**Battery-powered multirotor cargo drone for short supply flights**

**Who needs it and why**
- Relief and field-service teams need small urgent parcels where roads are cut or slow.
- Crews arrive by van and work outdoors with few tools.

**Payload and flight**
- Carries 9 kg, in a parcel of up to 260 × 180 × 135 mm, enclosed against rain.
- Hovers for 18 minutes with full payload.
- Lands under control after the loss of any one motor.
- Delivers from a low hover where the ground is unfit for landing. On the ground, the parcel goes in and out by hand with the power off.
- Flies by satellite position, senses its height and looks forward.

**Size and mass**
- Fits a 2.4 × 2.4 m clear square with rotors turning.
- Take-off mass: at most 50 kg.
- For transport, the body with its landing gear fits a space 1.0 m long, 0.85 m wide and 0.75 m high.

**Handling**
- Prepared for transport and for flight without tools, propellers excepted.
- Batteries changed within 5 minutes, with one small hand tool at most.
- A stop control on the body cuts all drives.

**Environment**
- 0 to 40 °C, light rain, wet grass.
- Survives a level touchdown at 1.2 m/s with full payload, without lasting damage.

**Volume and cost**
- 50 aircraft a year.
- Works cost: up to €15,000 each, tooling spread over the first three years.
- Processes and suppliers are open.

The designer's answer:

**What the flight asks of the rotors**

I start from a budget of 29 kg without payload, so 38 kg loaded. Carbon laminate would suit it, but needs lay-up moulds and much handwork at 50 aircraft a year. The cost aim and the 50 kg limit favour aluminium tube and sheet, vacuum-formed ASA and printed nylon. With these I estimate 33 kg empty. I therefore size the hover for 42 kg, or 412 N.

Losing one motor must not drop the aircraft. Four single rotors fail that test. Eight rotors of 762 mm in a flat ring need a ring radius of at least 996 mm, and fill about 2.6 m across the flats. Four arms with one rotor above and one below fit: the axes stand on a 1,360 mm square, and the tilted discs span about 2.14 m. After a failure, the other rotor on that arm must carry 412/4 = 103 N. An upper rotor is sized for 140 N. A lower one gives 100 N in its partner's wake and should give more without it.

Smaller propellers would ease storage, but ideal hover power rises as diameter falls. At 559 mm, the estimated 5.4 kW becomes 7.4 kW, and 83% of the battery lasts only 13 minutes.

**Motors without gears**

The loaded hover needs about 2.4 N m at 2,420 rpm. Eight shafts then take 4.9 kW, or 5.4 kW at 90% efficiency. A direct-drive outrunner of 100 rpm/V gives 0.0955 N m per ampere: 2.9 N m at its rated 30 A and 6.7 N m at 70 A. Full speed, 3,600 rpm, needs about 5.2 N m and gives (3,600/2,420)² = 2.2 times hover thrust.

I buy the wound stator and magnets and make the housing. Two 6901 bearings stand 36 mm apart. An M8 nut clamps bell, spacer, inner rings and sleeve on the shaft's head, so rotor thrust is held both ways and the nut's force bypasses the balls.

The 16 blades per aircraft justify moulds: 400 of each hand a year, pressed from carbon-fibre laminate to my drawing. Bonded steel bushes carry the hub screws' preload past the laminate, and a glass ply keeps its carbon off the aluminium hub.

**Arms that come off**

Folding arms would keep their leads connected, but every hinge and latch would have to carry the arm's moment without play. Plug-in arms let the body pack alone.

For strength I take 140 + 100 = 240 N on one arm, about 5% above full thrust. At the root block's mouth, 750 mm inboard, that makes 180 N m. The 6061-T6 spar is 50.8 × 0.9 mm, with a section modulus of 1,729 mm³. Where its internal doubler ends, 240 × 732 / 1,729 = 102 MPa, against a yield near 276 MPa. The doubler guards the thin wall against denting at the block.

The spar bears in a milled 7075 block on a turned land and a coned collar. The lock pin's cone draws both home. It turns by hand and is free after about eight turns. Each arm's electrical plug is keyed a quarter turn further than the last, so an arm fits only its own corner.

The blocks stand between two aluminium plates, 73 mm apart at mid-thickness. The moment becomes 2.5 kN in each plate: 42 MPa in the two 11 mm strips beside a window of the 2.66 mm upper one.

Formed shells and printed ribs cover the spar without carrying thrust. At the tip, two milled cores clamp it, and dowels set the pod's 2° cant.

**A belly that delivers the parcel**

A winch could deliver from a hover, but leaves a line hanging under the rotors. Instead the whole belly hinges at the tail and opens 60°. The cargo box's front ramp leans 32.7°, so it then falls at 27° and the parcel can slide out.

Shut, the parcel makes 90 N × 353 mm = 32 N m about the hinge, and the belly about 10 more. Two 300 N actuators on a 102 mm lever give 61 N m. Open, their lever is 78 mm and they still give 47 N m.

The nose hangs on two 7.94 mm stainless bolts, in keepers. It bears 90 × 353/772 = 41 N from the parcel and about 13 N from the belly. At 960 N of thrust on 38 kg, or 2.6 g, this is 139 N. Touchdown is harder: 550 N on each foot is 4 × 550 / 412 = 5.3 g, or about 286 N. Bolts, keepers and guides must each be worked out for more than half of that, since a parcel may lie to one side. The servo only slides the bolts.

On the ground, a hatch in the tail opens into a tunnel, with two thumb screws and no power. The controller limits powered opening there to 8°.

The ASA tub hangs on six shoes under an aluminium ring. Over 300 mm and 20 K it grows about 0.4 mm more than the ring; the 2.9 mm screws have 0.6 mm of room each way in 4.1 mm holes.

**Landing gear**

Four bent tubes rock under rubber buffers and carry two skids. At 550 N on a foot, 262 mm beyond the buffer's middle, the 25.4 × 1.2 mm tube sees 550 × 262 / 527 = 273 MPa, just at yield. I estimate that the four absorb 68 J by then. At 42 kg and 1.2 m/s, motion brings 30 J and the 58 mm sink another 24 J.

**Frame and skins**

Folded 5052 side frames and bulkheads need no dedicated press tools. ASA shells are formed on simple tools. Shoulders, ribs and brackets are nylon powder prints, since each shape would otherwise need its own mould for a few hundred parts a year at most.

**Power, signals and cooling**

Four 22 Ah packs, two in series and two such strings in parallel, hold 4 × 22 × 22.2 = 1,954 Wh. If all motors draw 70 A, each string carries 280 A through 300 A plugs and contactors, if they share evenly. An uneven share could trip one and overload the other, so the controller's current limit has still to be worked out. Eight 80 A fuses feed the controllers in the arms, whose heat sinks lie in the flanks.

Power leads run inside the spars to ports near the controllers. The stop button breaks the lead that holds both contactors on. With these alone, latch and belly could still move, so the lead runs on to the avionics board and holds on the supplies of latch servo and belly actuators too. Only avionics and lamps stay live, and the self-locking actuators hold the belly. The satellite receiver stands under the plastic nose, 270 mm from the power hub. The lidar looks down outside one flank, clear of the belly. Foam behind the nose louvres keeps spray out.

**Assembly and service**

Bulkheads and side frames are riveted first, then landing gear, rails and latch go in. The lower centre plate arrives with root blocks and avionics mounted, and the upper one is screwed on top. Belly, batteries, skins, arms and propellers follow.

For a battery change, two M3 screws free the tail panel. The plugs come out, the plunger is pulled, and the tray slides aft.

**Check against the brief**

- Payload: the stated parcel fits, but passes under the side shells' tail edge with only about 4 mm to spare; met. Lifting 9 kg rests on calculated thrust; to be tested.
- Hover: 1,954 × 0.83 / 5,400 = 0.30 h, or 18 minutes, with no reserve beyond the unused 17%; to be tested. Thin air at 40 °C or cold packs at 0 °C can take it below 18, so larger packs or less mass must first give a margin.
- One motor lost: to be tested, above all with only a lower rotor left. For 103 N a rotor needs about 5.2 × 103 / 140 = 3.8 N m, above the rated 2.9, so how long its motor stands the heat must be worked out.
- Delivery: the hatch opens without power, met, but its frame leaves only 6 mm on each side of a full-size parcel, which needs a pull strap that isn't in the model yet; sliding out in a hover, to be tested.
- Position, height and forward view: sensors fitted; to be tested in flight.
- Flight width: 2.14 m of 2.4 m, met.
- Take-off mass: about 42 kg estimated; to be weighed.
- Packed body: about 890 × 740 × 661 mm in 1,000 × 850 × 750 mm, met.
- Arms without tools: four pins turn by hand, and the plugs mate as the arms slide in; met. Battery change needs one hex key; its time is to be tested.
- Stop control: the button breaks the one lead that holds on eight rotors, one latch servo and two belly actuators, so all 8 + 1 + 2 = 11 drives stop; met, but to be tried on every drive before release.
- Temperature, rain and wet grass: to be tested, with a parcel aboard. The motors are open to spray, so sealed bearings and coated windings must be specified, and the arm hatches are left unsealed to drain.
- Touchdown: 54 J against an estimated 68 J; to be tested. A landing on two legs has only half that capacity, so a slower descent for uneven ground must be set.
- Cost: not costed; quotes, work times and tooling must be added up against the €15,000 before release. Aluminium instead of carbon, formed skins and printed small parts serve it; the carbon blades add to it.

The blade root is what most needs proof. An upper blade's 70 N at 237 mm from the hub's edge gives 198 MPa in the 26 × 4.4 mm root before centrifugal relief, too much for damp nylon, and a nylon root thick enough for this load would not mould soundly. The blades are therefore of carbon-fibre laminate. With most of its plies along the blade, I expect it to bear at least 600 MPa in bending, three times this load; spin tests of damp blades must prove them before any flight.

design.py (build123d, millimetres) builds the pieces and their assembly, and ends with product, the parts list, where each made piece names the folder of its shop programs. Its other words: bodies: what moves as one, the first standing still; joins: how the copies of a body hold; joints: a tree, each at 0 in the pose drawn; stops: copies that meet at the end of a range; loops: pins that close a linkage; cables: drawn only; order: each copy with the way it comes from, and how far; show: about six seconds of the product at work; carries: the load of its use; yearly: how many are made in a year; spec: the ratings, loads, sizes and flows of such a product; drives: what moves each axis; tools: tool points with their payload; balances: it walks, flies, swims or balances. Part 1 of 4:

FILE: design.py
"""Coaxial eight-rotor cargo drone. The nose points to -y, and the skids stand on z = 0."""

import functools
import math
from collections import namedtuple

from build123d import *


# ---------------------------------------------------------------- layout
SPAN, POD_Z = 1360, 659
RISE, CANT = 5, 2  # each arm rises; each pod is rolled on its spar
ARMS = {"front left": 225, "front right": 315, "rear right": 45, "rear left": 135}
PARKED = [(-42, -44), (37, 38), (-22, -22), (22, 22)]  # blade lines from +x, upper and lower
REACH = SPAN / math.sqrt(2)
BOND = 0.2  # glue line
T15, T23, T27, T64 = 1.52, 2.28, 2.66, 6.35  # stock sheet
BEND_R = 1.6
PITCH = {2.5: 0.45, 3: 0.5, 4: 0.7, 5: 0.8, 6: 1, 8: 1.25, 10: 1.5}
CLEAR = {2.5: 2.9, 3: 3.4, 4: 4.5, 5: 5.5}
RIVET_HOLE, PILOT = 4.1, 2.3  # for 4 mm rivets and 2.9 tapping screws
DOWEL_D, DOWEL_SEAT, DOWEL_HOLE = 4, 3.98, 4.1

# ---------------------------------------------------------------- fuselage
# Rows: height, half width, half length, half width of the nose, corner, crown of the nose.
# The tail repeats the nose, and the length is 840
BELLY = ((119, 76, 262, 42, 16, 14), (122, 116, 306, 76, 24, 20), (128, 143, 338, 110, 26, 22), (137, 159, 360, 133, 24, 20),
         (151, 168, 376, 141, 20, 17), (200, 180, 401, 141, 16, 14), (281, 192, 420, 140, 14, 12), (296, 193, 422, 140, 14, 12))
MIDDLE = ((264, 191, 419, 140, 14, 12), (300, 192.5, 420.5, 140, 14, 12), (340, 193, 421, 140, 14, 12), (380, 191, 420, 140, 14, 12),
          (420, 187.5, 418, 140, 14, 12), (455, 183.5, 415.5, 140.5, 15, 12), (482, 180, 413, 141, 15.5, 12), (502, 176.5, 411, 142, 16, 12),
          (515, 173, 408.5, 142.5, 16.5, 12), (525, 169.5, 403.5, 140.5, 17, 12), (535, 166, 395.5, 137, 18, 12), (547, 160, 383, 131, 19, 12))
HOOD = ((508, 176, 415, 146, 17, 12), (521, 172.5, 408, 143.5, 17, 12), (534, 168, 398.5, 139, 18, 12), (552, 154, 374, 127, 20, 11),
        (566, 134, 348, 106, 20, 9), (576, 116, 322, 90, 16, 6), (584, 110, 313, 85, 15, 5), (598, 106, 305, 84, 15, 5),
        (615, 102, 285, 83, 15, 5), (630, 97, 243, 80, 15, 5), (639, 88, 182, 72, 15, 5), (645, 66, 108, 52, 12, 4))
LAP_TOP = 529  # the side shells reach up under the top cover
BELLY_TOP, MIDDLE_FOOT, HOOD_FOOT, DECK = 281, 282, 521, 645
SKIN, TUB_WALL, SEAM = 1.5, 1.3, 0.6
DRAINS, DRAIN_D = [(0, -240), (0, 240)], 5  # at both ends of the tub's flat floor
SCRIBE, SIDE_LINE = (1.2, 0.4), 385  # width and depth of a panel line; the one along each side ends this far from the middle
DOOR_W, DOOR_Z = 174, (343, 492)  # opening behind each louvre panel
PANEL_W, PANEL_Z, PANEL_T = 278, (336, 502), 1.6
FIELD_W, FIELD_Z, FIELD_Y, FIELD_LEAN = 168, (372, 472), -413, 3
LOUVRES, LOUVRE_PITCH, LOUVRE_W = 6, 16.5, 158
PANEL_SCREW = (73, 464)  # deep in the top louvre
LUG_SCREW = (73, 478)  # behind the louvre panels; they hold the top cover's nose and tail
WINDOW_W, WINDOW_Z, WINDOW_T = 114, (533, 596), 1.2
PORT_W, PORT_Y = 90, (-393, -335)  # camera port under the window
DECK_SCREW, BUTTON_Y, BUTTON_D = 40, 80, 12.2
# Rows along an arm, from the motor axis: station, half width, bottom, top, fullness. Widths
SHOULDER = ((-885, 45, -50, 46, 3.2), (-860, 46, -53, 50, 3.2), (-835, 47, -57, 56, 3), (-815, 48, -59, 63, 2.8), (-790, 49, -61, 69, 2.7),
            (-755, 50, -64, 68, 2.8), (-722, 49, -64, 61, 3.2), (-702, 48, -58, 56, 3.5), (-682.5, 46.5, -53.5, 53.5, 3.5))
SHOULDER_WALL, SEAT_W, SEAT_FROM, SEAT_R, SEAT_LAP, SEAT_RIM = 1.6, 116, 88, 25, 9, 7
SEAL_GAP, SEAL_T = 1, 1.5  # foam tape between the top cover and each shoulder's flange
ARM = ((-695, 45, -52.5, 52.5, 3.5), (-678, 45, -52, 52, 3.5), (-470, 44.5, -47, 47, 3.3), (-270, 44, -42.5, 42.5, 3), (-157, 43, -40, 40, 2.8),
       (-112, 40.5, -39, 39, 2.35), (-68, 38, -38, 38, 2), (-54, 37.7, -37.7, 37.7, 2))
ARM_ROOT, ARM_TIP, ARM_WALL, FLANK_DRAFT = -678, -68, 1.3, 0.055
VENT_AT, VENT_L, VENT_H, VENT_SCREW = -214, 113, 53, (51, 21)
VENT_CUT_L, VENT_CUT_H = 92, 40
VENT_NOTCH = (50, 24, 51.5)  # cutter, half its travel, its distance from the spar's axis
SINK_L, SINK_H, SINK_Y, SINK_T, SINK_SCREW = 87, 35, 38.5, 4, 40
HATCH_L, HATCH_W, HATCH_R = 124, 60, 6
MID_RIB_AT, RIB_W = -470, 8

# ---------------------------------------------------------------- spar, pod and rotor
SPAR_D, SPAR_WALL, SPAR_FROM, SPAR_TO = 50.8, 0.9, -838, 20
DOUBLER, DOUBLER_BORE, DOUBLER_CHAMFER = (-777, -732), 46, 0.4  # inside the spar where it leaves the root block
SPAR_PORT_AT, SPAR_PORT_D = -300, 20  # leads leave the spar here
WIRE_R = 30.6  # leads run this far from the spar's axis
POD_D, POD_HALF, POD_WALL, COLLAR_D, GUSSET_W = 80, 55, 1.6, 76, 24
LENS_D = SPAR_D - 2 * SPAR_WALL - 2 * BOND
MOTOR_FOOT = POD_HALF + T15
CORE_L, CORE_EAR, CORE_PAD, CORE_SLIT = 36, 33.5, 21, 0.5
CORE_SCREW, CORE_SEAT, CORE_DOWEL = (9, 30), 7, 6
CORE_WINDOW = (37, 20, 38.5)  # width, height, middle
MOTOR_PCD = 40
# Heights from the motor's foot; its inside is that of a 9514 outrunner
NECK_D, BELL_D, BELL_Z, BELL_ROOF, BOSS_D, BOSS_TOP, SPIGOT_D = 52, 106, (6.5, 49.5), 47, 48, 53.5, 18
STATOR_D, STATOR_BORE, STATOR_Z, SLOTS, POLES, AIR_GAP = 95, 68, (21, 35), 36, 42, 0.5
FLUX_D, FLUX_BORE, FLUX_Z = 103.8, 100, STATOR_Z
BEARING, BEARING_Z = (12, 24, 6), (3, 39)  # 6901
BASE_FLOOR, BASE_POCKET, SPOKE_W, POCKET_CORNER = 4, (14.5, 32.3), 3, 5.7
SKIRT_SLOTS, SKIRT_SLOT = 60, (2, 7)
ROOF_WINDOWS, ROOF_WINDOW = 6, (37, 18, 24)  # middle radius, width, degrees between the end centres
BLADE_Z, ROOT_T, ROOT_W, ROOT_X = 66.5, 4.4, 26, (10.7, 32)  # 22 plies of 0.2
HUB_L, HUB_STEP, HUB_SCREW, CLAMP_T, CAP_D, CAP_TOP = 60, 59, (19, 6.5), 3, 26, 81.5
BUSH_D, BUSH_BORE = 6, 4.3  # metal bushes in the blade's root bear the screws' preload
# Blade: radius, leading edge y and z, trailing edge y and z, thickness.
BLADE = ((32, 13, 0, -13, 0, ROOT_T), (48, 17, 5, -20, -7, 4.5), (68, 24, 9, -30, -17, 4.7), (95, 27, 10.5, -34, -16, 4.7), (135, 27, 10, -36, -13, 4.5),
         (185, 26, 9, -34, -9.5, 4.1), (240, 23, 8, -30, -5.5, 3.4), (295, 18, 7, -25, -2, 2.8), (340, 12, 6.5, -21, 1, 2.3),
         (368, 5, 6, -18, 2.8, 1.9), (381, -3, 5, -15, 3.4, 1.5))

# ---------------------------------------------------------------- landing gear
TUBE_D, TUBE_WALL, TUBE_BEND = 25.4, 1.2, 130
LEG_Y, LEG_Z, LEG_X, SPLAY = 256, 300, (26, 125), 28
# Each leg rocks on a sleeve in the cross tube, under a rubber buffer that is squeezed 3 mm and so just bears the loaded aircraft. At 550 N a foot
# the buffer has given 8 mm more and the skid 58: the four take 68 J, a landing at 1.5 m/s, before a leg yields. They are drawn at rest
LEG_PIVOT, TUBE_BOLT, CROSS_TUBE, CROSS_HIGH, CROSS_WALL, SLEEVE = 38, (63, 25), 28.575, 50.8, 1.4, (8, 5.3, 30)
BUFFER_X, BUFFER_W, BUFFER_SQUEEZE = (72, 112), 22, 3
SKID_HALF, TOE_ANGLE, TOE_L = 355, 22, 38
TEE_D, TEE_HALF, TEE_UP, TEE_SCREW, TEE_PEG, TEE_EAR, TEE_SLIT = 30, 34, 52, 21.5, 36, 4.5, (27, 46)
SKID_Z, LEG_SHORT = TEE_D / 2, 14.5
LEG_DROP = (LEG_Z - TUBE_BEND * (1 - math.sin(math.radians(SPLAY))) - SKID_Z) / math.cos(math.radians(SPLAY))
SKID_X = LEG_X[1] + TUBE_BEND * math.cos(math.radians(SPLAY)) + LEG_DROP * math.sin(math.radians(SPLAY))
LEG_NOTCH, LEG_ROOM = 28.5, 22  # the side shell leaves room for the leg to rise

# ---------------------------------------------------------------- centre frame
DECK_STANDOFF = 18
BLOCK_Z, BLOCK_FROM, BLOCK_FACE, BLOCK_W, BLOCK_BORE = (552, DECK - SKIN - DECK_STANDOFF - T27), 110, -750, 60, 51.2
BLOCK_WINDOW, BLOCK_EYE = (126, 200.5, 55), 54
CONE_ANGLE, CONE_MOUTH = 30, 54.6  # the spar's collar seats in the block's mouth
BLOCK_SCREWS = [(r, y) for r in (118, 205.5) for y in (-24, 24)]
SHOULDER_SCREWS = [(-12, -33), (12, -33)]
PIN_AT, PIN_D, PIN_THREAD, PIN_COLLAR, KNOB_D, KNOB_Z = 118, 8, 10, 14, 22, (648, 655)
PIN_BORE, SEAL_LEAD, SEAL_LEAD_ANGLE = PIN_COLLAR + 1, 2, 20  # lead-in for the pin's O-ring to ISO 3601-2
PLUG_AT, PLUG_ID, ROOT_DOWEL = (-858, -818), 46, -828
PLUG_FACE, CONNECTOR_D, SOCKET_W, SOCKET_FLOAT, BRACKET_AT = -872, 24, 34, 1, -890
BRACKET_SCREWS = [(80, -14), (80, 14)]
FRAME_X, FRAME_END, FRAME_TOP = 115, 388, BLOCK_Z[0] - T23
FRAME_IN = FRAME_X - T15
BULKHEAD_Y, SILL_Z = LEG_Y - CROSS_TUBE / 2, 345
TUBE_PLAY, TUBE_PROUD, JAW_DROP, JAW_LEAD, JAW_RELIEF = 0.3, 1.5, 1.2, 1, 4  # each end of a cross tube passes between two jaws of the side frame
CHORD_Z, CHORD_HALF, CHORD_LIP = 330, 160, 10  # a lip stiffens the side frame's lower chord
SIDE_RIVETS, TOP_RIVETS, PLATE_RIVETS = (350, 435, 515), (-60, 60), (-200, 0, 200)
RIVET_IN = 12  # from the outside of a bend
LOWER_POST, UPPER_POST = (200, 332), (0, 500)
STANDOFFS = [(-25, -61), (25, -61), (-45, 212), (45, 212)]
POWER_Z, POWER_T = FRAME_TOP - 65, 2.4
BUS_Y, BUS_L, BUS_W, BUS_T = 62, 106, 12.7, 6.35
BUS_TAPS, STRING_X, BUS_FIX = (-46, 46, 33, -33, 0), 13, 23  # for the four arms and the board; for the strings; for its own screws
SWITCH_AT, INLET_AT = [(-50, 112), (50, 112)], [(-STRING_X, 195), (STRING_X, 195)]
RAIL_X, RAIL_Y, RAIL_H, RAIL_WALL, RAIL_LIP, RAIL_FOOT = 79, (-238, 385), 18.4, 1.3, 9, 13.2
TRAY_W, TRAY_Y, TRAY_SIDE = 154, (-222, 395), 15  # its handle and its plunger are just inside the tail's door
YOKE_SCREW, FUNNEL_END, FUNNEL_FLARE = (377, 339), 406, (8, 4, 6)  # outward, down and up
PLUNGER_Y, PLUNGER_D, PLUNGER_SEAT, PLUNGER_NUT = YOKE_SCREW[0], 4, 8.7, 4
PACK, PACK_Y, STRAP = (61, 206, 91), 112, (25, 1.2)
PILOT_Y, DAMPERS, DAMPER = -178, (40, 32), (14, 14)
BOARD, BOARD_Y, BOARD_HOLES, BOARD_UP = (132, 76, 1.6), 166, (61, 33), 10
BOARD_ROW, BOARD_PORTS = 31, {"arms": (-19, 19, 34, -34), "pilot": -14, "backup": -31, "servo": 4, "lidar": 20, "actuators": (46, -46), "stop": -10.5}
CAMERA_Y, CAMERA_Z, CAMERA_SCREWS = -334, 546, [(-11, -253), (11, -253)]
BACKUP_Y, RADIO_Y = -106, 240
RECEIVER_AT = (0, -266, 590)  # its compass stands 270 mm from where the motors' currents meet

# ---------------------------------------------------------------- belly, latch and hinge
RING_Z, RING_W, RING_T = 262, 13, T15
HINGE, BELLY_OPEN, HINGE_NOTCH = (422, 271), 60, (108, 132, 260)
RING_GAP, TUB_SHOES_Y, TUB_SHOE = 1.5, (-300, 0, 300), (30, 16, 6.5, 6)  # length, height, lean, and its screw's distance from the wall
# On the ground a parcel up to 260 x 180 x 135 goes in and out through the hatch in the tub's tail; in the air the belly tips it out.
CARGO_HATCH, CARGO_DOOR, THUMB_SCREW, THUMB_SEATS = (111, 344), (96, 141), (103.5, 205), (388, 398)  # half width and front edge; half width and sill; x and z; y
# The lidar stands outside the right flank, where no part of the belly ever crosses its beam.
LIDAR_AT, LIDAR_ARM_W, LIDAR_NOTCH_Z = (192, 358, 275), 20, 265
LIDAR_FIXES = [(LIDAR_AT[1] + y, 329) for y in (-5.5, 5.5)]
BAR_T, BAR_H, BAR_FROM, BAR_SCREWS, PIVOT_D, PIVOT_L = 7.94, 18, 296, (296, 338, 380), 6, 8
BAR_X = FRAME_X + T64 + 0.3
BEAM_X, BEAM, BEAM_HALF, BEAM_RIVETS = BAR_X + BAR_T / 2, (19.05, 19.05, 1.6), 387, (-330, -355, -379)
ACTUATOR_TOP, ACTUATOR_FOOT, TRUNNION_D, TIE_D, FORK_W = (262, 515), (317, HINGE[1]), 8, 11.112, 16
BOX_MOUTH, BOX_FLOOR, BOX_FLOOR_Z, BOX_FLANGE, BOX_WALL = (108, -292, 216), (96, -66, 204), 136, (137, -312, 222), 1.2
TUNNEL_Z, TUNNEL_END, TUNNEL_FLANGE, BOX_R = 142, 338, 113, 12  # the step up to the tunnel keeps the parcel in the middle
ISOLATORS, ISOLATOR, SHOE = (BEAM_X, 150), (15, 15), (56, 30, 3)
END_Y, END_Z, END_W = 350, 296, 76
END_HOLES = [(END_Y + y, END_Z + 12) for y in (-24, 0, 24)]
LATCH_ARM, LATCH_SWING, BOLT_D, BOLT_X, GUIDE_X, KEEPER_X = 16, 44, 7.938, (-2, 108), (55, 109), 100
BOLT_Z = END_Z + T15 + 8
GUIDE_SCREWS = [(63, 8.5), (87, -8.5)]
KEEPER, KEEPER_W, KEEPER_RIVETS, KEEPER_FUNNEL = (38.1, 50.8, 3.175), 18, (14, 28), 4.5
SERVO, SERVO_OFFSET, SERVO_HOLES, HORN_TOP = (40.5, 20.5), -10, (24, 5), 313
# Pin to pin, each actuator is 250 long with the belly shut, 3 more than its shortest, and 352 with it open.
ACTUATOR_L = math.dist(ACTUATOR_TOP, ACTUATOR_FOOT)
ACTUATOR_STROKE = math.dist(ACTUATOR_TOP, [h - v for h, v in zip(HINGE, ((HINGE[0] - ACTUATOR_FOOT[0]) * f(math.radians(BELLY_OPEN)) for f in (math.cos, math.sin)))]) - ACTUATOR_L
ACTUATOR_LEAN = math.degrees(math.asin((ACTUATOR_FOOT[0] - ACTUATOR_TOP[0]) / ACTUATOR_L))

# The arm that points along +x: its stations run from the motor axis.
ARM_AXES = Pos(REACH, 0, POD_Z) * Rot(0, -RISE, 0)
LOW = (Align.CENTER, Align.CENTER, Align.MIN)
CUT, KEEP = Mode.SUBTRACT, Mode.INTERSECT


# ================================================================ sketches and lofts
def corners(x, y):
    return [(x, y), (-x, y), (-x, -y), (x, -y)]


def polar(radius, angle):
    return radius * math.cos(math.radians(angle)), radius * math.sin(math.radians(angle))


def level(z):
    return Plane.XY.offset(z)


def station(x):
    return Plane.YZ.offset(x)


def holes(plane, points, d):
    with BuildSketch(plane) as sketch:
        with Locations(*points):
            Circle(d / 2)
    return sketch.sketch


def oblong(plane, us, vs, radius=0):
    """A rectangle between two values on each axis of the plane."""
    with BuildSketch(plane) as sketch:
        with Locations((sum(us) / 2, sum(vs) / 2)):
            size = abs(us[1] - us[0]), abs(vs[1] - vs[0])
            RectangleRounded(*size, radius) if radius else Rectangle(*size)
    return sketch.sketch


def figure(plane, points, radius=0):
    with BuildSketch(plane) as sketch:
        Polygon(*points, align=None)
        if radius:
            fillet(sketch.vertices(), radius)
    return sketch.sketch


def block(xs, ys, zs):
    return Solid.make_box(xs[1] - xs[0], ys[1] - ys[0], zs[1] - zs[0], Plane((xs[0], ys[0], zs[0])))


def tapped(plane, points, d, depth):
    """Blind tapped holes down from the plane, drilled three pitches deeper."""
    core, floor = round(d - PITCH[d], 1) / 2, depth + 3 * PITCH[d]
    with BuildPart() as hole:
        revolve(figure(Plane.XZ, [(0, 0), (d / 2, 0), (d / 2, -depth), (core, -depth), (core, -floor), (0, -floor - 0.36 * core)]), Axis.Z)
    return [plane.location * Pos(*p) * hole.part.solid() for p in points]


def eased(rows, count):
    """Rows at even steps, on curves that pass through the given ones and never overshoot them."""
    steps = [math.hypot(b[0] - a[0], max(abs(v - u) for u, v in zip(a[1:4], b[1:4]))) for a, b in zip(rows, rows[1:])]
    rates = [[(v - u) / h for u, v in zip(a, b)] for a, b, h in zip(rows, rows[1:], steps)]
    slopes = [rates[0], *([2 * p * q / (p + q) if p * q > 0 else 0 for p, q in zip(a, b)] for a, b in zip(rates, rates[1:])), rates[-1]]
    out = []
    for i in range(count):
        s, k = i * sum(steps) / (count - 1), 0
        while k < len(steps) - 1 and s > steps[k]:
            s, k = s - steps[k], k + 1
        t, h = s / steps[k], steps[k]
        out.append([(1 + 2 * t) * (1 - t) ** 2 * a + t * (1 - t) ** 2 * h * p + t * t * (3 - 2 * t) * b + t * t * (t - 1) * h * q
                    for a, b, p, q in zip(rows[k], rows[k + 1], slopes[k], slopes[k + 1])])
    return out


def closed_curve(poles):
    return Wire([Edge.make_bspline(poles, list(range(len(poles) + 1)), 3, periodic=True)])


def plan(z, width, length, nose, corner, crown):
    """Control points of the fuselage's outline at one height: bowed sides, a crowned nose and tail."""
    side = [(width - (width - nose) * f ** 2.6, f * (length - crown)) for f in (0.15, 0.42, 0.68, 1 - 2.4 * corner / length, 1 - corner / length, 1)]
    end = [(x, length - crown * (x / nose) ** 2) for x in (nose - 0.8 * corner, 0.85 * nose - 0.9 * corner, 0.17 * nose)]
    half = side + end + [(-x, y) for x, y in (side + end)[::-1]]
    return [Vector(x, y, z) for x, y in half] + [Vector(-x, -y, z) for x, y in half]


def inset(net, wall):
    """The same rows of control points, one wall further in."""
    out = []
    for k, ring in enumerate(net):
        below, above = net[max(k - 1, 0)], net[min(k + 1, len(net) - 1)]
        along = [(ring[(i + 1) % len(ring)] - p).normalized() + (p - ring[i - 1]).normalized() for i, p in enumerate(ring)]
        normals = [u.cross(b - a).normalized() for u, a, b in zip(along, below, above)]
        lean = sum(n.Z for n in normals) / len(normals)
        drop = wall * (math.copysign(1, lean) if abs(lean) > 0.9 else lean)
        out.append([p - Vector(n.X, n.Y, 0) * ((wall - drop * n.Z) / (n.X ** 2 + n.Y ** 2)) - Vector(0, 0, drop) for p, n in zip(ring, normals)])
    return out


@functools.cache
def hull(rows, wall=0.0):
    """One storey of the fuselage as a solid, or the room one wall inside it."""
    net = [plan(*row) for row in (rows if rows == MIDDLE else eased(rows, 18 if rows == BELLY else 28))]
    return Solid.make_loft([closed_curve(ring) for ring in inset(net, wall)])


@functools.cache
def fairing(rows, wall=0.0):
    """An arm or a shoulder as a solid along x, or the room one wall inside it."""
    rows, sections = eased(rows, 22), []
    for k, (x, width, bottom, top, full) in enumerate(rows):
        a, b = rows[max(k - 1, 0)], rows[min(k + 1, len(rows) - 1)]
        width, bottom, top = (v - way * wall * math.hypot(1, (b[i] - a[i]) / (b[0] - a[0])) for i, v, way in ((1, width, 1), (2, bottom, -1), (3, top, 1)))
        rays = [polar(1, 15 * i - 90) for i in range(24)]
        rays = [(c / (size := (abs(c) ** full + abs(s) ** full) ** (1 / full)), s / size) for c, s in rays]
        draft = FLANK_DRAFT * min(1, (full - 2) / 0.8)
        points = [Vector(x, (width + draft * (20 - abs(s) * (top - bottom) / 2)) * c, (top + bottom) / 2 + (top - bottom) / 2 * s) for c, s in rays]
        sections.append(Wire([Edge.make_spline(points, periodic=True, parameters=list(range(25)))]))
    return Solid.make_loft(sections)


@functools.cache
def side_seat(y, z):
    """The plane that touches the right side of the fuselage."""
    point, normal = max(hull(MIDDLE).find_intersection_points(Axis((0, y, z), (1, 0, 0))), key=lambda hit: hit[0].X)
    return Plane(point, z_dir=(normal.X, normal.Y, 0) if y else normal)


def shoulder_seat(grow):
    """What a shoulder takes of the top of the fuselage, seen from above."""
    return oblong(level(HOOD_FOOT - 20), (SEAT_FROM - grow, 330), (-SEAT_W / 2 - grow, SEAT_W / 2 + grow), SEAT_R + grow)


# ================================================================ fuselage skin
def make_top_cover():
    with BuildPart() as cover:
        add(hull(HOOD))
        add(block((-250, 250), (-450, 450), (HOOD_FOOT, 700)), mode=KEEP)
        add(hull(HOOD, SKIN), mode=CUT)
        extrude([Rot(0, 0, azimuth) * shoulder_seat(SEAM).face() for azimuth in ARMS.values()], 200, mode=CUT)
        extrude(oblong(level(HOOD_FOOT), (-PORT_W / 2, PORT_W / 2), PORT_Y, 10), 70, mode=CUT)
        extrude(holes(level(DECK), corners(DECK_SCREW, DECK_SCREW), CLEAR[3]), -5, mode=CUT)
        extrude(holes(level(DECK), [(0, BUTTON_Y)], BUTTON_D), -5, mode=CUT)
    return cover.part


def make_left_cover_lug():
    """Bonded under the top cover's nose; it reaches down behind the side frame's tab. Turned round it is the tail's right one"""
    x, z = -LUG_SCREW[0], LUG_SCREW[1]
    face = T15 - FRAME_END
    with BuildPart() as lug:
        add(block((x - 13, x + 13), (face, face + 26), (LAP_TOP + 2, 570)))
        add(hull(HOOD, SKIN + BOND + 1.6), mode=CUT)
        extrude(figure(station(x - 4), [(face, 570), (face, LAP_TOP), (face + 4, LAP_TOP), (face + 16, 570)]), 8)
        add(hull(HOOD, SKIN + BOND), mode=KEEP)
        extrude(figure(station(x - 4), [(face, LAP_TOP), (face, z - 3), (face + 1.5, z - 4.5), (face + 10, z - 4.5), (face + 10, z + 4), (face + 4, z + 12),
                                        (face + 4, LAP_TOP)]), 8)
        extrude(holes(Plane.XZ.offset(-face), [(x, z)], PILOT), -10, mode=CUT)
    return lug.part


def make_right_cover_lug():
    with BuildPart() as lug:
        add(make_left_cover_lug())
        mirror(about=Plane.YZ, mode=Mode.REPLACE)
    return lug.part


def make_window():
    with BuildPart() as window:
        add(hull(HOOD, -BOND - WINDOW_T))
        add(block((-WINDOW_W / 2, WINDOW_W / 2), (-420, -280), WINDOW_Z), mode=KEEP)
        add(hull(HOOD, -BOND), mode=CUT)
    return window.part


LAP_FOOT = LAP_TOP + 4


def hood(wall):
    """The top of the fuselage as the front left arm sees it."""
    return Rot(0, 0, -ARMS["front left"]) * hull(HOOD, wall)


@functools.cache
def make_left_shoulder():
    """Front left and rear right; the arm points along +x."""
    with BuildPart() as flange:  # the top cover lies on it
        extrude(shoulder_seat(SEAT_LAP), 200)
        split(bisect_by=level(LAP_FOOT))
        add(hood(SKIN + SEAL_GAP), mode=KEEP)
    with BuildPart() as relief:  # room for the lap of the side shell
        add(hood(SKIN))
        add(block((60, 330), (-100, 100), (500, LAP_FOOT - 1.5)), mode=KEEP)
    with BuildPart() as web:  # screwed to the root block
        extrude(oblong(station(BLOCK_FACE), (-70, 70), (-90, 90)), 3)
        add(fairing(SHOULDER, SHOULDER_WALL / 2), mode=KEEP)
        extrude(holes(station(BLOCK_FACE), [(0, 0)], CONE_MOUTH + 2.4), 3, mode=CUT)
        extrude(oblong(station(BLOCK_FACE), (-22, 22), (35, 56), 8), 3, mode=CUT)
        extrude(holes(station(BLOCK_FACE), SHOULDER_SCREWS, CLEAR[3]), 3, mode=CUT)
    with BuildPart() as hollow:
        extrude(shoulder_seat(-SEAT_RIM), 200)
        add(hood(SHOULDER_WALL), mode=KEEP)
    with BuildPart() as seam:  # the second line beside the top cover's edge
        extrude(shoulder_seat(-SEAT_RIM + 1.5 + SCRIBE[0]), 200)
        extrude(shoulder_seat(-SEAT_RIM + 1.5), 200, mode=CUT)
        add(hood(SCRIBE[1]), mode=CUT)
    with BuildPart() as shoulder:
        extrude(shoulder_seat(0), 200)
        add(hood(0), mode=KEEP)
        add(seam.part, mode=CUT)
        add(flange.part)
        add(ARM_AXES * fairing(SHOULDER))
        add(hood(SKIN + SEAL_GAP + 1.3), mode=CUT)
        add(hollow.part, mode=CUT)
        add(ARM_AXES * fairing(SHOULDER, SHOULDER_WALL), mode=CUT)
        add(relief.part, mode=CUT)
        split(bisect_by=level(HOOD_FOOT))
        add(ARM_AXES * web.part)
        extrude(holes(level(BLOCK_Z[1] + T27 + 5), [(PIN_AT, 0)], KNOB_D - 3), KNOB_Z[0] - BLOCK_Z[1] - T27 - 5.5)
        extrude(holes(level(KNOB_Z[0]), [(PIN_AT, 0)], PIN_BORE), -30, mode=CUT)
        with Locations((PIN_AT, 0, KNOB_Z[0] - 0.5 - SEAL_LEAD)):
            Cone(PIN_BORE / 2, PIN_BORE / 2 + SEAL_LEAD * math.tan(math.radians(SEAL_LEAD_ANGLE)), SEAL_LEAD, align=LOW, mode=CUT)
    return shoulder.part


def make_right_shoulder():
    with BuildPart() as shoulder:
        add(make_left_shoulder())
        mirror(about=Plane.XZ, mode=Mode.REPLACE)
    return shoulder.part


@functools.cache
def make_left_seal():
    """Tape as it lies on the shoulder's flange, before the cover squeezes it."""
    with BuildPart() as seal:
        extrude(shoulder_seat(SEAT_LAP - 1), 200)
        extrude(shoulder_seat(SEAT_LAP - 7), 200, mode=CUT)
        split(bisect_by=level(LAP_FOOT + 2))
        add(hood(SKIN + SEAL_GAP - SEAL_T), mode=KEEP)
        add(hood(SKIN + SEAL_GAP - 0.02), mode=CUT)
    return seal.part


def make_right_seal():
    with BuildPart() as seal:
        add(make_left_seal())
        mirror(about=Plane.XZ, mode=Mode.REPLACE)
    return seal.part


def make_side_shell():
    """The right half; turned round it is the left one. A panel line runs on from the louvre panel's lower edge."""
    with BuildPart() as line:
        with BuildSketch(station(100)), Locations((0, PANEL_Z[0])):
            SlotCenterToCenter(2 * SIDE_LINE, SCRIBE[0])
        extrude(amount=150)
        add(Pos(-SCRIBE[1], 0, 0) * hull(MIDDLE), mode=CUT)
    with BuildPart() as shell:
        add(hull(MIDDLE))
        add(block((SEAM / 2, 250), (-450, 450), (MIDDLE_FOOT, LAP_TOP)), mode=KEEP)
        add(hull(MIDDLE, SKIN), mode=CUT)
        add(line.part, mode=CUT)
        extrude(oblong(Plane.XZ, (-DOOR_W / 2, DOOR_W / 2), DOOR_Z, 6), 450, both=True, mode=CUT)
        for y in (-LEG_Y, LEG_Y):
            extrude(oblong(station(150), (y - LEG_NOTCH / 2, y + LEG_NOTCH / 2), (250, LEG_Z + LEG_ROOM), 14), 50, mode=CUT)
        for y, z in (LOWER_POST, (-LOWER_POST[0], LOWER_POST[1]), UPPER_POST):
            extrude(holes(side_seat(y, z), [(0, 0)], CLEAR[3]), 4, both=True, mode=CUT)
    return shell.part


FIELD = Plane((0, FIELD_Y, sum(FIELD_Z) / 2), x_dir=(1, 0, 0), z_dir=(0, -1, math.tan(math.radians(FIELD_LEAN))))


def make_louvre_panel():
    """On the nose it lets air in. The one on the tail lets it out and is the battery door"""
    half_w, half_h = FIELD_W / 2, (FIELD_Z[1] - FIELD_Z[0]) / 2
    rows = [PANEL_SCREW[1] - sum(FIELD_Z) / 2 - k * LOUVRE_PITCH - 1 for k in range(LOUVRES)]
    screws = [(-PANEL_SCREW[0], PANEL_SCREW[1]), PANEL_SCREW]
    with BuildPart() as well:
        extrude(oblong(FIELD.offset(-PANEL_T), (-half_w - PANEL_T, half_w + PANEL_T), (-half_h - PANEL_T, half_h + PANEL_T), 6.5), 20)
        for x in (-50, 50):  # hooks behind the sill of the opening
            z = DOOR_Z[0] + 0.3
            extrude(figure(station(x - 8), [(-424, z), (-415.8, z), (-415.8, z - 5), (-412.8, z - 3), (-412.8, z + 4), (-424, z + 4)]), 16)
        add(hull(MIDDLE, -BOND - PANEL_T / 2), mode=KEEP)
    with BuildPart() as panel:
        add(hull(MIDDLE, -BOND - PANEL_T))
        add(block((-PANEL_W / 2, PANEL_W / 2), (-450, -380), PANEL_Z), mode=KEEP)
        add(hull(MIDDLE, -BOND), mode=CUT)
        add(well.part)
        extrude(oblong(FIELD, (-half_w, half_w), (-half_h, half_h), 5), 20, mode=CUT)
        for v in rows:
            root = oblong(FIELD, (-LOUVRE_W / 2 - 2, LOUVRE_W / 2 + 2), (v + 2.5, v + 8.5 if v == rows[0] else v + 12))
            loft([root, oblong(FIELD.offset(6.5), (-LOUVRE_W / 2 + 5, LOUVRE_W / 2 - 5), (v + 1.5, v + 3))])
            extrude(oblong(FIELD, (-LOUVRE_W / 2, LOUVRE_W / 2), (v - 3, v + 2.4), 2), -PANEL_T, mode=CUT)
        extrude(holes(Plane.XZ.offset(FRAME_END), screws, 9.6), -FIELD_Y - FRAME_END - 3)
        extrude(holes(Plane.XZ.offset(FRAME_END + 2), screws, 6.4), 40, mode=CUT)
        extrude(holes(Plane.XZ.offset(FRAME_END), screws, CLEAR[3]), 2, mode=CUT)
    return panel.part


def make_belly_tub():
    with BuildPart() as tub:
        add(hull(BELLY))
        split(bisect_by=level(BELLY_TOP), keep=Keep.BOTTOM)
        add(hull(BELLY, TUB_WALL), mode=CUT)
        for y in (-LEG_Y, LEG_Y):
            add(block((-250, 250), (y - LEG_NOTCH / 2, y + LEG_NOTCH / 2), (BELLY_TOP - 8, BELLY_TOP)), mode=CUT)
        for xs in (HINGE_NOTCH[:2], (-HINGE_NOTCH[1], -HINGE_NOTCH[0])):
            add(block(xs, (390, 450), (HINGE_NOTCH[2], BELLY_TOP)), mode=CUT)
        extrude(hatch_opening(SEAM / 2), BELLY_TOP, mode=CUT)
        add(block((140, 250), (LIDAR_AT[1] - LIDAR_ARM_W / 2 - 3, LIDAR_AT[1] + LIDAR_ARM_W / 2 + 3), (LIDAR_NOTCH_Z, BELLY_TOP)), mode=CUT)
        extrude(holes(level(BELLY[0][0]), DRAINS, DRAIN_D), 2 * TUB_WALL, both=True, mode=CUT)
    return tub.part


THUMB_SCREWS = [(-THUMB_SCREW[0], THUMB_SCREW[1]), THUMB_SCREW]


def hatch_opening(grow):
    half, front = CARGO_HATCH
    return oblong(Plane.XY, (-half - grow, half + grow), (front - grow, 450), 10 + grow)


def make_cargo_hatch():
    """Its two bosses locate it in the frame, and a rib stiffens its free edge"""
    inner, outer = THUMB_SEATS
    with BuildPart() as rib:
        add(block((6 - CARGO_DOOR[0], CARGO_DOOR[0] - 6), (300, 450), (BELLY_TOP - 9, BELLY_TOP - 7.5)))
        add(hull(BELLY, 0.5), mode=KEEP)
        add(Pos(0, -8, 0) * hull(BELLY), mode=CUT)
    with BuildPart() as hatch:
        extrude(hatch_opening(-SEAM / 2), BELLY_TOP)
        add(hull(BELLY), mode=KEEP)
        add(hull(BELLY, TUB_WALL), mode=CUT)
        for xs in (HINGE_NOTCH[:2], (-HINGE_NOTCH[1], -HINGE_NOTCH[0])):
            add(block(xs, (390, 450), (HINGE_NOTCH[2], BELLY_TOP)), mode=CUT)
        add(rib.part)
        extrude(holes(Plane.XZ.offset(-inner), THUMB_SCREWS, 9), inner - outer)
        extrude(holes(Plane.XZ.offset(-inner), THUMB_SCREWS, CLEAR[4]), inner - outer, mode=CUT)
    return hatch.part


def make_hatch_frame():
    """Bonded in the tub round its opening; the hatch lies on it"""
    seat, (half, sill) = Plane.XZ.offset(-THUMB_SEATS[0]), CARGO_DOOR
    with BuildPart() as frame:
        extrude(hatch_opening(9), HINGE_NOTCH[2] - 2)
        extrude(oblong(seat, (-half, half), (sill, 300), 6), 80, both=True, mode=CUT)
        add(hull(BELLY, TUB_WALL + BOND + 2), mode=CUT)
        extrude(holes(seat.offset(9.5), THUMB_SCREWS, 12.6), -30)
        add(hull(BELLY, TUB_WALL + BOND), mode=KEEP)
        extrude(holes(seat, THUMB_SCREWS, 9.6), -30, mode=CUT)
        extrude(holes(seat, THUMB_SCREWS, 5), 9.5, mode=CUT)
    return frame.part


def shoe_seat(y):
    """On the inside of the tub's right flank, at the middle of a shoe's height; x points out."""
    z = RING_Z - RING_T - TUB_SHOE[1] / 2
    point, normal = max(hull(BELLY).find_intersection_points(Axis((0, y, z), (1, 0, 0))), key=lambda hit: hit[0].X)
    out = Vector(normal.X, normal.Y, 0).normalized()
    return Plane(point - out * (TUB_WALL + 0.35), x_dir=out, z_dir=(0, 0, 1)).location


def make_tub_shoe():
    """Bonded on the tub's wall and screwed under the ring, whose wide holes let the tub grow with heat"""
    length, high, lean, screw = TUB_SHOE
    top, slope = high / 2, math.tan(math.radians(lean))
    with BuildPart() as shoe:
        extrude(figure(Plane.XZ, [(top * slope, top), (-top * slope, -top), (-top * slope - 1.5, -top), (top * slope - 1.5, top)]), length / 2, both=True)
        extrude(figure(Plane.XZ, [(top * slope, top), (-top * slope, -top), (-screw - 4, top - 10), (-screw - 4, top)]), 4, both=True)
        extrude(holes(level(top), [(-screw, 0)], PILOT), -9.5, mode=CUT)
    return shoe.part


# ================================================================ arm: x runs outward from the motor axis
def arm_half():
    with BuildPart() as half:
        add(fairing(ARM))
        add(fairing(ARM, ARM_WALL), mode=CUT)
        add(block((ARM_ROOT + BOND, ARM_TIP - BOND), (-60, 60), (BOND, 60)), mode=KEEP)
        with BuildSketch():
            with Locations((VENT_AT, -VENT_NOTCH[2]), (VENT_AT, VENT_NOTCH[2])):
                SlotCenterToCenter(2 * VENT_NOTCH[1], VENT_NOTCH[0])
        extrude(amount=VENT_CUT_H / 2, mode=CUT)
        extrude(holes(Plane.XZ, [(VENT_AT + x, VENT_SCREW[1]) for x in (-VENT_SCREW[0], VENT_SCREW[0])], 2.6), 60, both=True, mode=CUT)
    return half.part


def hatch_outline(grow):
    return oblong(Plane.XY, (VENT_AT - HATCH_L / 2 - grow, VENT_AT + HATCH_L / 2 + grow), (-HATCH_W / 2 - grow, HATCH_W / 2 + grow), HATCH_R + grow)


def make_upper_arm_shell():
    return arm_half()


def make_lower_arm_shell():
    """Built crown up, like the upper one."""
    with BuildPart() as shell:
        add(arm_half())
        extrude(hatch_outline(0), 60, mode=CUT)
    return shell.part


HATCH_SEAT = 38  # its screw heads bear this far under the spar's axis


def make_arm_hatch():
    """Lets a finger guide the leads while a controller, plugged outside the arm, is pushed home; built crown up."""
    screws = [(VENT_AT + x, 0) for x in (-VENT_SCREW[0], VENT_SCREW[0])]
    with BuildPart() as hatch:
        extrude(hatch_outline(-0.5), 60)
        add(fairing(ARM, ARM_WALL), mode=CUT)
        extrude(holes(level(HATCH_SEAT - 1.5), screws, 7.2), 10)
        add(fairing(ARM), mode=KEEP)
        extrude(holes(level(HATCH_SEAT), screws, 4.8), 10, mode=CUT)
        extrude(holes(level(HATCH_SEAT), screws, 2.6), -2, mode=CUT)
    return hatch.part


def rib(start, width):
    """A rim that is bonded in the arm shells, on a web and a sleeve round the spar"""
    with BuildPart() as part:
        add(block((start, start + width), (-60, 60), (-60, 60)))
        add(fairing(ARM, ARM_WALL + BOND + 1.4), mode=CUT)
        add(block((start, start + 1.4), (-60, 60), (-60, 60)))
        add(fairing(ARM, ARM_WALL + BOND), mode=KEEP)
        extrude(holes(station(start), [(0, 0)], SPAR_D + 3), width)
        extrude(holes(station(start), [(0, 0)], SPAR_D + 2 * BOND), width, mode=CUT)
    return part.part


def make_mid_rib():
    with BuildPart() as part:
        add(rib(MID_RIB_AT, RIB_W))
        extrude(holes(station(MID_RIB_AT), corners(27, 28), 13), 2, mode=CUT)
    return part.part


def make_root_rib():
    """Its collar shows between arm and shoulder; its spigot keeps rain out of the shoulder."""
    collar = ARM_ROOT - 4
    with BuildPart() as spigot:
        add(block((collar - 7, ARM_ROOT + 0.5), (-60, 60), (-60, 60)))
        add(fairing(ARM, 1), mode=KEEP)
    with BuildPart() as ring:
        add(block((collar, ARM_ROOT), (-60, 60), (-60, 60)))
        add(fairing(ARM, -0.8), mode=KEEP)
        add(spigot.part - block((ARM_ROOT, 0), (-60, 60), (-60, 60)))
        add(fairing(ARM, 2.4), mode=CUT)
    with BuildPart() as part:
        add(rib(ARM_ROOT - 1.4, RIB_W + 3))
        add(ring.part)
    return part.part


def vent_rib(at):
    """A rib with bosses for both vent frames and the hatch, and slots for the leads"""
    start, (_, z) = at - RIB_W / 2, VENT_SCREW
    with BuildPart() as bosses:
        for v in (-z, z):
            add(block((start, start + RIB_W), (-60, 60), (v - 3.5, v + 3.5)))
        add(block((start, start + RIB_W), (-6, 6), (-60, 0)))
        add(fairing(ARM, ARM_WALL + BOND + 0.7), mode=KEEP)
        extrude(holes(station(start), [(0, 0)], SPAR_D + 1.5), RIB_W, mode=CUT)
    with BuildPart() as part:
        add([rib(start, RIB_W), bosses.part])
        for way in (-1, 1):
            extrude(oblong(station(start), (way * 27.5, way * 37), (-12, 12), 3), 2, mode=CUT)
            extrude(holes(Plane.XZ.offset(way * 30), [(at, -z), (at, z)], 1.8), way * 20, mode=CUT)
        add(block((start, start + RIB_W), (-4.2, 4.2), (-60, 1.5 - HATCH_SEAT)), mode=CUT)
        extrude(holes(level(-28), [(at, 0)], 1.8), -12, mode=CUT)
    return part.part


def make_inner_vent_rib():
    return vent_rib(VENT_AT - VENT_SCREW[0])


def make_outer_vent_rib():
    return vent_rib(VENT_AT + VENT_SCREW[0])


VENT_SEATS = {-VENT_SCREW[0]: 44.8, VENT_SCREW[0]: 43.2}  # its screw heads bear this far from the spar's axis
LEDGE = 1.5  # the controller reaches through it, and lies on the heat sink in gap filler


def make_vent_frame():
    """On the +y side of the arm; rolled over it fits the other."""
    wall = Plane.XZ.offset(-SINK_Y)
    span = lambda length, height, grow=0: ((VENT_AT - length / 2 - grow, VENT_AT + length / 2 + grow), (-height / 2 - grow, height / 2 + grow))
    screws = [(VENT_AT + x, z) for x, z in corners(*VENT_SCREW)]
    seats = lambda d: [holes(Plane.XZ.offset(-y), [(VENT_AT + x, -VENT_SCREW[1]), (VENT_AT + x, VENT_SCREW[1])], d) for x, y in VENT_SEATS.items()]
    with BuildPart() as spigot:
        extrude(oblong(wall.offset(LEDGE), *span(VENT_CUT_L, VENT_CUT_H, -0.5)), -15)
        add(fairing(ARM, -1), mode=KEEP)
    with BuildPart() as frame:
        extrude(oblong(Plane.XZ, *span(VENT_L, VENT_H), 2), -60)
        add(fairing(ARM, -1.9), mode=KEEP)
        for pads in seats(6.4):
            extrude(pads, 8)
        add(fairing(ARM, -0.1), mode=CUT)
        add(spigot.part)
        for room in seats(4.8):
            extrude(room, -10, mode=CUT)
        extrude(holes(wall, screws, 2.6), 10, both=True, mode=CUT)
        extrude(oblong(wall, *span(SINK_L, SINK_H, 0.3)), -15, mode=CUT)
        loft([oblong(wall.offset(-SINK_T), *span(SINK_L, SINK_H, 0.3)), oblong(wall.offset(-SINK_T - 5), *span(SINK_L + 2, SINK_H, 1.5))], mode=CUT)
        extrude(oblong(wall, *span(2 * SINK_SCREW - 8, SINK_H - 1)), LEDGE, mode=CUT)
        extrude(holes(wall, [(VENT_AT + x, 0) for x in (-SINK_SCREW, SINK_SCREW)], CLEAR[2.5]), LEDGE, mode=CUT)
    return frame.part


# Three slats on a base: across, up.
SINK_SECTION = [(-17.5, 0), (17.5, 0), (17.5, SINK_T), (8, SINK_T), (7, 1.5), (5, 1.5), (4, SINK_T),
                (-4, SINK_T), (-5, 1.5), (-7, 1.5), (-8, SINK_T), (-17.5, SINK_T)]


def make_heat_sink():
    with BuildPart() as sink:
        extrude(figure(Plane.YZ, SINK_SECTION), SINK_L / 2, both=True)
        extrude(holes(Plane.XY, [(-SINK_SCREW, 0), (SINK_SCREW, 0)], CLEAR[2.5]), SINK_T, mode=CUT)
    return sink.part


# The lock pin stands upright, so it crosses the root plug at the arm's rise. Its hole lies a little outboard of it: the pin's cone
# bears on the inner flank of the countersink, and wedges the plug down in its ring and the spar's collar into the block's mouth.
PIN_HOLE, PIN_DRAW, PIN_CONE = PIN_D + 0.2, 0.1, 24  # the cone starts this far above the spar's axis
PIN_CROSSING = POD_Z - (REACH - PIN_AT) * math.tan(math.radians(RISE))
PIN_PLANE = Plane(ARM_AXES.inverse() * Pos(PIN_AT + PIN_DRAW, 0, PIN_CROSSING))
CROSS_HOLE, COUNTERSINK_TIP = PIN_HOLE + 2 * PIN_DRAW, PIN_CONE - PIN_D / 2 - PIN_DRAW
# One pair of holes for each hand of the pod's cant, drilled in the jig that holds the spar by its root dowel's hole.
CANT_HOLES = [Plane(Rot(hand * CANT, 0, 0) * Pos(hand * CORE_DOWEL, 0, 0)) for hand in (1, -1)]


def make_spar():
    with BuildPart() as spar:
        with BuildSketch(station(SPAR_FROM)):
            Circle(SPAR_D / 2)
            Circle(SPAR_D / 2 - SPAR_WALL, mode=CUT)
        extrude(amount=SPAR_TO - SPAR_FROM)
        extrude(holes(Plane.XY, [(ROOT_DOWEL, 0)], DOWEL_HOLE), 30, mode=CUT)
        extrude(holes(Plane.XZ, [(SPAR_PORT_AT, 0)], SPAR_PORT_D), 30, both=True, mode=CUT)
        for plane in CANT_HOLES:
            extrude(holes(plane, [(0, 0)], DOWEL_HOLE), 30, both=True, mode=CUT)
    return spar.part


PLUG_OD, LAND_D = SPAR_D - 2 * SPAR_WALL - 0.3, BLOCK_BORE - 0.08
# Station, radius: a tapered nose, a turned land for the block's inner ring, and a spigot in the spar.
ROOT_PLUG = [(PLUG_AT[0], PLUG_ID / 2), (PLUG_AT[0], LAND_D / 2 - 1), (PLUG_AT[0] + 2, LAND_D / 2), (SPAR_FROM, LAND_D / 2), (SPAR_FROM, PLUG_OD / 2),
             (PLUG_AT[1] - 1, PLUG_OD / 2), (PLUG_AT[1], PLUG_OD / 2 - 0.5), (PLUG_AT[1], PLUG_ID / 2)]


def make_root_plug():
    with BuildPart() as plug:
        revolve(figure(Plane.XY, ROOT_PLUG), Axis.X)
        extrude(holes(PIN_PLANE, [(0, 0)], CROSS_HOLE), 30, both=True, mode=CUT)
        with Locations(PIN_PLANE.offset(COUNTERSINK_TIP)):
            Cone(0, 7, 7, align=LOW, mode=CUT)
        extrude(holes(Plane.XY, [(ROOT_DOWEL, 0)], DOWEL_SEAT), 30, mode=CUT)
    return plug.part


def square(plane, side, radius=2):
    return oblong(plane, (-side / 2, side / 2), (-side / 2, side / 2), radius)


def make_plug_carrier():
    """Holds the arm's plug in a square hole; its cross tube keeps the leads off the lock pin"""
    outside, length = PLUG_ID - 2 * BOND, SPAR_FROM - PLUG_FACE
    with BuildPart() as guard:
        extrude(holes(PIN_PLANE, [(0, 0)], CROSS_HOLE + 3), 30, both=True)
        extrude(holes(station(PLUG_FACE), [(0, 0)], outside - 1), length, mode=KEEP)
    with BuildPart() as carrier:
        extrude(holes(station(PLUG_FACE), [(0, 0)], outside), length)
        extrude(holes(station(PLUG_AT[0]), [(0, 0)], PLUG_ID + 2.5), -1.5)
        extrude(holes(station(PLUG_FACE + 2.5), [(0, 0)], outside - 2.6), length, mode=CUT)
        extrude(square(station(PLUG_FACE), CONNECTOR_D + 2 * BOND), 2.5, mode=CUT)
        add(guard.part)
        extrude(holes(PIN_PLANE, [(0, 0)], CROSS_HOLE + 0.4), 30, both=True, mode=CUT)
    return carrier.part


def cone_at(radius):
    return BLOCK_FACE + (radius - CONE_MOUTH / 2) / math.tan(math.radians(CONE_ANGLE)), radius


COLLAR_BORE, COLLAR_END = SPAR_D + 0.3, BLOCK_FACE + 8
SPAR_COLLAR = [(cone_at(26.1)[0], COLLAR_BORE / 2), cone_at(26.1), cone_at(27.7), (COLLAR_END, 27.7), (COLLAR_END, COLLAR_BORE / 2)]


def make_spar_collar():
    """The arm's stop. It is bonded on with the arm pinned in a jig"""
    with BuildPart() as collar:
        revolve(figure(Plane.XY, SPAR_COLLAR), Axis.X)
    return collar.part

def make_spar_doubler():
    """Keeps the thin spar from denting under the arm's full moment"""
    with BuildPart() as doubler:
        with BuildSketch(station(DOUBLER[0])):
            Circle(PLUG_OD / 2)
            Circle(DOUBLER_BORE / 2, mode=CUT)
        extrude(amount=DOUBLER[1] - DOUBLER[0])
        chamfer(doubler.edges().filter_by(GeomType.CIRCLE).group_by(Axis.X)[-1], DOUBLER_CHAMFER)
    return doubler.part


# ================================================================ pod: z is the motors' axis
def make_pod_shell():
    half, inside = POD_HALF - 0.1, COLLAR_D - 2 * (ARM_WALL + BOND)
    gusset = [(-30, half - 0.5), (-47, half - 0.5), (ARM_TIP + 2, 43), (ARM_TIP, 36), (ARM_TIP, 30)]
    with BuildPart() as gussets:
        extrude(figure(Plane.XZ, gusset + [(x, -z) for x, z in gusset[::-1]]), GUSSET_W / 2, both=True)
        fillet([e for e in gussets.edges().filter_by(Plane.XZ) if abs(e.center().Z) > 45 and e.center().X < -47], 3)
    with BuildPart() as shell:
        Cylinder(POD_D / 2, 2 * half)
        extrude(holes(station(ARM_TIP), [(0, 0)], COLLAR_D), -ARM_TIP)
        add(gussets.part)
        extrude(holes(station(ARM_TIP), [(0, 0)], inside), -8)  # spigot in the arm shells
        Cylinder(POD_D / 2 - POD_WALL, 2 * half, mode=CUT)
        extrude(holes(station(ARM_TIP + 2), [(0, 0)], inside - 0.2), -ARM_TIP - 2, mode=CUT)
        extrude(holes(station(ARM_TIP), [(0, 0)], inside - 3), -8, mode=CUT)
        extrude(holes(station(ARM_TIP), [(0, 0)], SPAR_D + 0.4), 2, mode=CUT)
        for way in (-1, 1):  # the phase leads pass here
            extrude(oblong(station(ARM_TIP), (-9, 9), (way * 27.5, way * 34.4), 3), 2, mode=CUT)
        extrude(holes(station(0), [(0, 0)], LENS_D + 0.4), POD_D, mode=CUT)
        extrude(holes(station(0), [(0, -33)], 3), POD_D, mode=CUT)  # breather
    return shell.part


LAMP_D, LAMP_AT = 30, 24


def make_lens():
    """Closes the spar's end, flush with the pod; the lamp is bonded in its back."""
    with BuildPart() as lens:
        extrude(holes(station(SPAR_TO - 8), [(0, 0)], LENS_D), POD_D / 2)
        Cylinder(POD_D / 2, POD_D, mode=KEEP)
        extrude(holes(station(LAMP_AT + 4), [(0, 0)], LENS_D - 3.6), -20, mode=CUT)
        extrude(holes(station(LAMP_AT), [(0, 0)], LAMP_D + 2 * BOND), 10, mode=CUT)
    return lens.part


MOTOR_SCREWS = [polar(MOTOR_PCD / 2, 45 + 90 * k) for k in range(4)]
CORE_SECTION = [(CORE_EAR, CORE_SLIT), (CORE_EAR, 8), (CORE_PAD, 18.5), (CORE_PAD, POD_HALF)]
CORE_CLEAR = [CORE_SCREW, (-CORE_SCREW[0], CORE_SCREW[1])]
CORE_TAPPED = [(x, -y) for x, y in CORE_CLEAR]
CORE_EYE, CORE_DOWELS = 22, [(CORE_DOWEL, 0), (-CORE_DOWEL, 0)]


def core_section():
    with BuildSketch(Plane.YZ) as section:
        Polygon(*CORE_SECTION, *[(-y, z) for y, z in CORE_SECTION[::-1]], align=None)
        fillet([v for v in section.vertices() if v.Y == CORE_SECTION[2][1]], 8)
        Circle(SPAR_D / 2, mode=CUT)
    return section.sketch


def core_window():
    width, height, middle = CORE_WINDOW
    return oblong(Plane.YZ, (-width / 2, width / 2), (middle - height / 2, middle + height / 2), 6)


def make_pod_core():
    """Two of them clamp the spar, each under its motor. A dowel in one of its two holes sets the pod's cant"""
    with BuildPart() as core:
        extrude(core_section(), CORE_L / 2, both=True)
        extrude(core_window(), CORE_L, both=True, mode=CUT)
        extrude(holes(level(POD_HALF), MOTOR_SCREWS, 4), -CORE_WINDOW[1], mode=CUT)
        extrude(holes(level(POD_HALF), [(0, 0)], CORE_EYE), -CORE_WINDOW[1], mode=CUT)
        extrude(holes(level(CORE_SEAT), CORE_CLEAR, 7.94), 30, mode=CUT)
        extrude(holes(Plane.XY, CORE_CLEAR, CLEAR[3]), 20, mode=CUT)
        extrude(holes(Plane.XY, CORE_TAPPED, 3), 20, mode=CUT)
        extrude(holes(Plane.XY, CORE_DOWELS, DOWEL_SEAT), CORE_WINDOW[2], mode=CUT)
    return core.part


AIR_SLOT_AT, AIR_SLOT = 30, (20, 7)  # air for the motor; the inboard one takes the phase leads


def make_motor_plate():
    with BuildPart() as plate:
        with BuildSketch():
            Circle(POD_D / 2 - 0.2)
            Circle(CORE_EYE / 2, mode=CUT)
            with Locations(*MOTOR_SCREWS):
                Circle(CLEAR[4] / 2, mode=CUT)
            with PolarLocations(AIR_SLOT_AT, 4):
                SlotOverall(*AIR_SLOT, rotation=90, mode=CUT)
        extrude(amount=T15)
    return plate.part


# ================================================================ motor: z runs from its foot to the propeller
BASE_TOP = BEARING_Z[1] + BEARING[2]
# Radius, height.
BASE_OUTSIDE = [(NECK_D / 2 - 0.5, 0), (NECK_D / 2, 0.5), (NECK_D / 2, 11), (35.5, 19), (35.5, STATOR_Z[0]), (STATOR_BORE / 2 - 0.03, STATOR_Z[0]),
                (STATOR_BORE / 2 - 0.03, STATOR_Z[1] - 0.5), (STATOR_BORE / 2 - 0.53, STATOR_Z[1]), (BASE_POCKET[0], STATOR_Z[1]),
                (BASE_POCKET[0], BASE_TOP - 0.5), (BASE_POCKET[0] - 0.5, BASE_TOP)]
RACE_R = BEARING[1] / 2 - 0.004  # K7
BASE_INSIDE = [(12.4, BASE_TOP), (RACE_R, BASE_TOP - 0.4), (RACE_R, BEARING_Z[1]), (10.5, BEARING_Z[1]), (10.5, BEARING_Z[0] + BEARING[2]),
               (RACE_R, BEARING_Z[0] + BEARING[2]), (RACE_R, 0.4), (12.4, 0)]


def base_pocket():
    """One of four air ways between the spokes."""
    with BuildSketch() as pocket:
        Circle(BASE_POCKET[1])
        Circle(BASE_POCKET[0] + 0.2, mode=CUT)
        with Locations((SPOKE_W / 2, SPOKE_W / 2)):
            Rectangle(40, 40, align=Align.MIN, mode=KEEP)
        fillet(pocket.vertices(), POCKET_CORNER)
    return pocket.sketch


def make_motor_base():
    with BuildPart() as base:
        revolve(figure(Plane.XZ, BASE_OUTSIDE + BASE_INSIDE), Axis.Z)
        extrude([Pos(0, 0, BASE_FLOOR) * Rot(0, 0, 90 * k) * base_pocket().face() for k in range(4)], BASE_TOP, mode=CUT)
        extrude(holes(Plane.XY, MOTOR_SCREWS, CLEAR[4]), BASE_FLOOR, mode=CUT)
    return base.part


def make_stator():
    """Bought wound: 0.2 mm laminations, a coil on each of the 36 teeth."""
    high, middle = STATOR_Z[1] - STATOR_Z[0], sum(STATOR_Z) / 2
    with BuildPart() as stator:
        with BuildSketch(level(STATOR_Z[0])):
            Circle(STATOR_BORE / 2 + 2.5)
            with PolarLocations(42, SLOTS):
                Rectangle(12, 3.2)
            with PolarLocations(47.2, SLOTS):
                Rectangle(2, 6.4)
            Circle(STATOR_D / 2, mode=KEEP)
            Circle(STATOR_BORE / 2, mode=CUT)
        extrude(amount=high)
        with Locations((0, 0, middle)), PolarLocations(41.7, SLOTS):
            Box(8, 6, high + 6)
    return stator.part


SEAT_D, SHAFT_TOP, SHAFT_HEAD_D, SHAFT_KEY = 10, 68, 15.5, 4
JOURNAL_R, SHAFT_BORE, SHAFT_BORE_TOP = BEARING[0] / 2 + 0.003, 8, 41  # k5
SPIGOT_TOP, JOURNAL_TOP, WASHER = BOSS_TOP + 1.5, BELL_ROOF - 0.5, (8.4, 16, 1.6)
SHAFT = [(SHAFT_HEAD_D / 2 - 0.4, 1), (SHAFT_HEAD_D / 2, 1.4), (SHAFT_HEAD_D / 2, BEARING_Z[0]), (JOURNAL_R, BEARING_Z[0]), (JOURNAL_R, JOURNAL_TOP - 0.3), (5.85, JOURNAL_TOP),
         (SEAT_D / 2 + 0.015, JOURNAL_TOP), (SEAT_D / 2 + 0.015, SPIGOT_TOP - 1), (4.5, SPIGOT_TOP - 0.5), (3.1, SPIGOT_TOP - 0.5), (3.1, SPIGOT_TOP + 1.5),
         (4, SPIGOT_TOP + 1.5), (4, SHAFT_TOP - 0.8), (3.2, SHAFT_TOP)]
SHAFT_HOLLOW = [(0, SHAFT_BORE_TOP + 0.182 * SHAFT_BORE), (SHAFT_BORE / 2, SHAFT_BORE_TOP), (SHAFT_BORE / 2, SHAFT[0][1])]


def make_motor_shaft():
    """The nut, at 10 N m, clamps bell, spacer, inner rings and sleeve on its head, and its shoulder stays clear; a hex key in the tip holds it meanwhile."""
    with BuildPart() as shaft:
        revolve(figure(Plane.XZ, [*SHAFT_HOLLOW, *SHAFT, (0, SHAFT_TOP)]), Axis.Z)
        extrude(holes(level(SHAFT_TOP), [(0, 0)], SHAFT_KEY), -5, mode=CUT)
        with BuildSketch(level(SHAFT_TOP)):
            RegularPolygon(SHAFT_KEY / 2, 6, major_radius=False)
        extrude(amount=-3.5, mode=CUT)
    return shaft.part


SPACER = (12.1, 18, BELL_ROOF - BASE_TOP)
BEARING_SLEEVE = (12.1, 15, BEARING_Z[1] - BEARING_Z[0] - BEARING[2])


def make_ring(bore, outside, high):
    with BuildPart() as ring:
        Cylinder(outside / 2, high, align=LOW)
        Hole(bore / 2)
    return ring.part


def make_bearing_sleeve():
    """As long as the base between its shoulders, so that the nut's force passes by the balls"""
    return make_ring(*BEARING_SLEEVE)


BELL_SEAM = (42.5, 43.3, 0.4)
BELL_OUTSIDE = [(BELL_D / 2 - 0.4, BELL_Z[0]), (BELL_D / 2, BELL_Z[0] + 0.4), (BELL_D / 2, BELL_Z[1] - 1.5), (BELL_D / 2 - 1.5, BELL_Z[1]),
                (BOSS_D / 2 + 2, BELL_Z[1]), (BOSS_D / 2 - 1, BOSS_TOP), (SPIGOT_D / 2 - 0.02, BOSS_TOP), (SPIGOT_D / 2 - 0.02, SPIGOT_TOP - 0.3), (SPIGOT_D / 2 - 0.32, SPIGOT_TOP)]
BELL_INSIDE = [(SEAT_D / 2, SPIGOT_TOP), (SEAT_D / 2, BELL_ROOF), (FLUX_D / 2 - 2, BELL_ROOF), (FLUX_D / 2 - 0.6, BELL_ROOF - 1.4), (FLUX_D / 2 - 0.6, FLUX_Z[1]),
               (FLUX_D / 2, FLUX_Z[1]), (FLUX_D / 2, BELL_Z[0] + 0.3), (FLUX_D / 2 + 0.3, BELL_Z[0])]
HUB_SCREWS = corners(*HUB_SCREW)
KEY_HOLES, KEY_HOLE = [(0, -MOTOR_PCD / 2), (0, MOTOR_PCD / 2)], 5  # a key reaches the motor's four screws through them
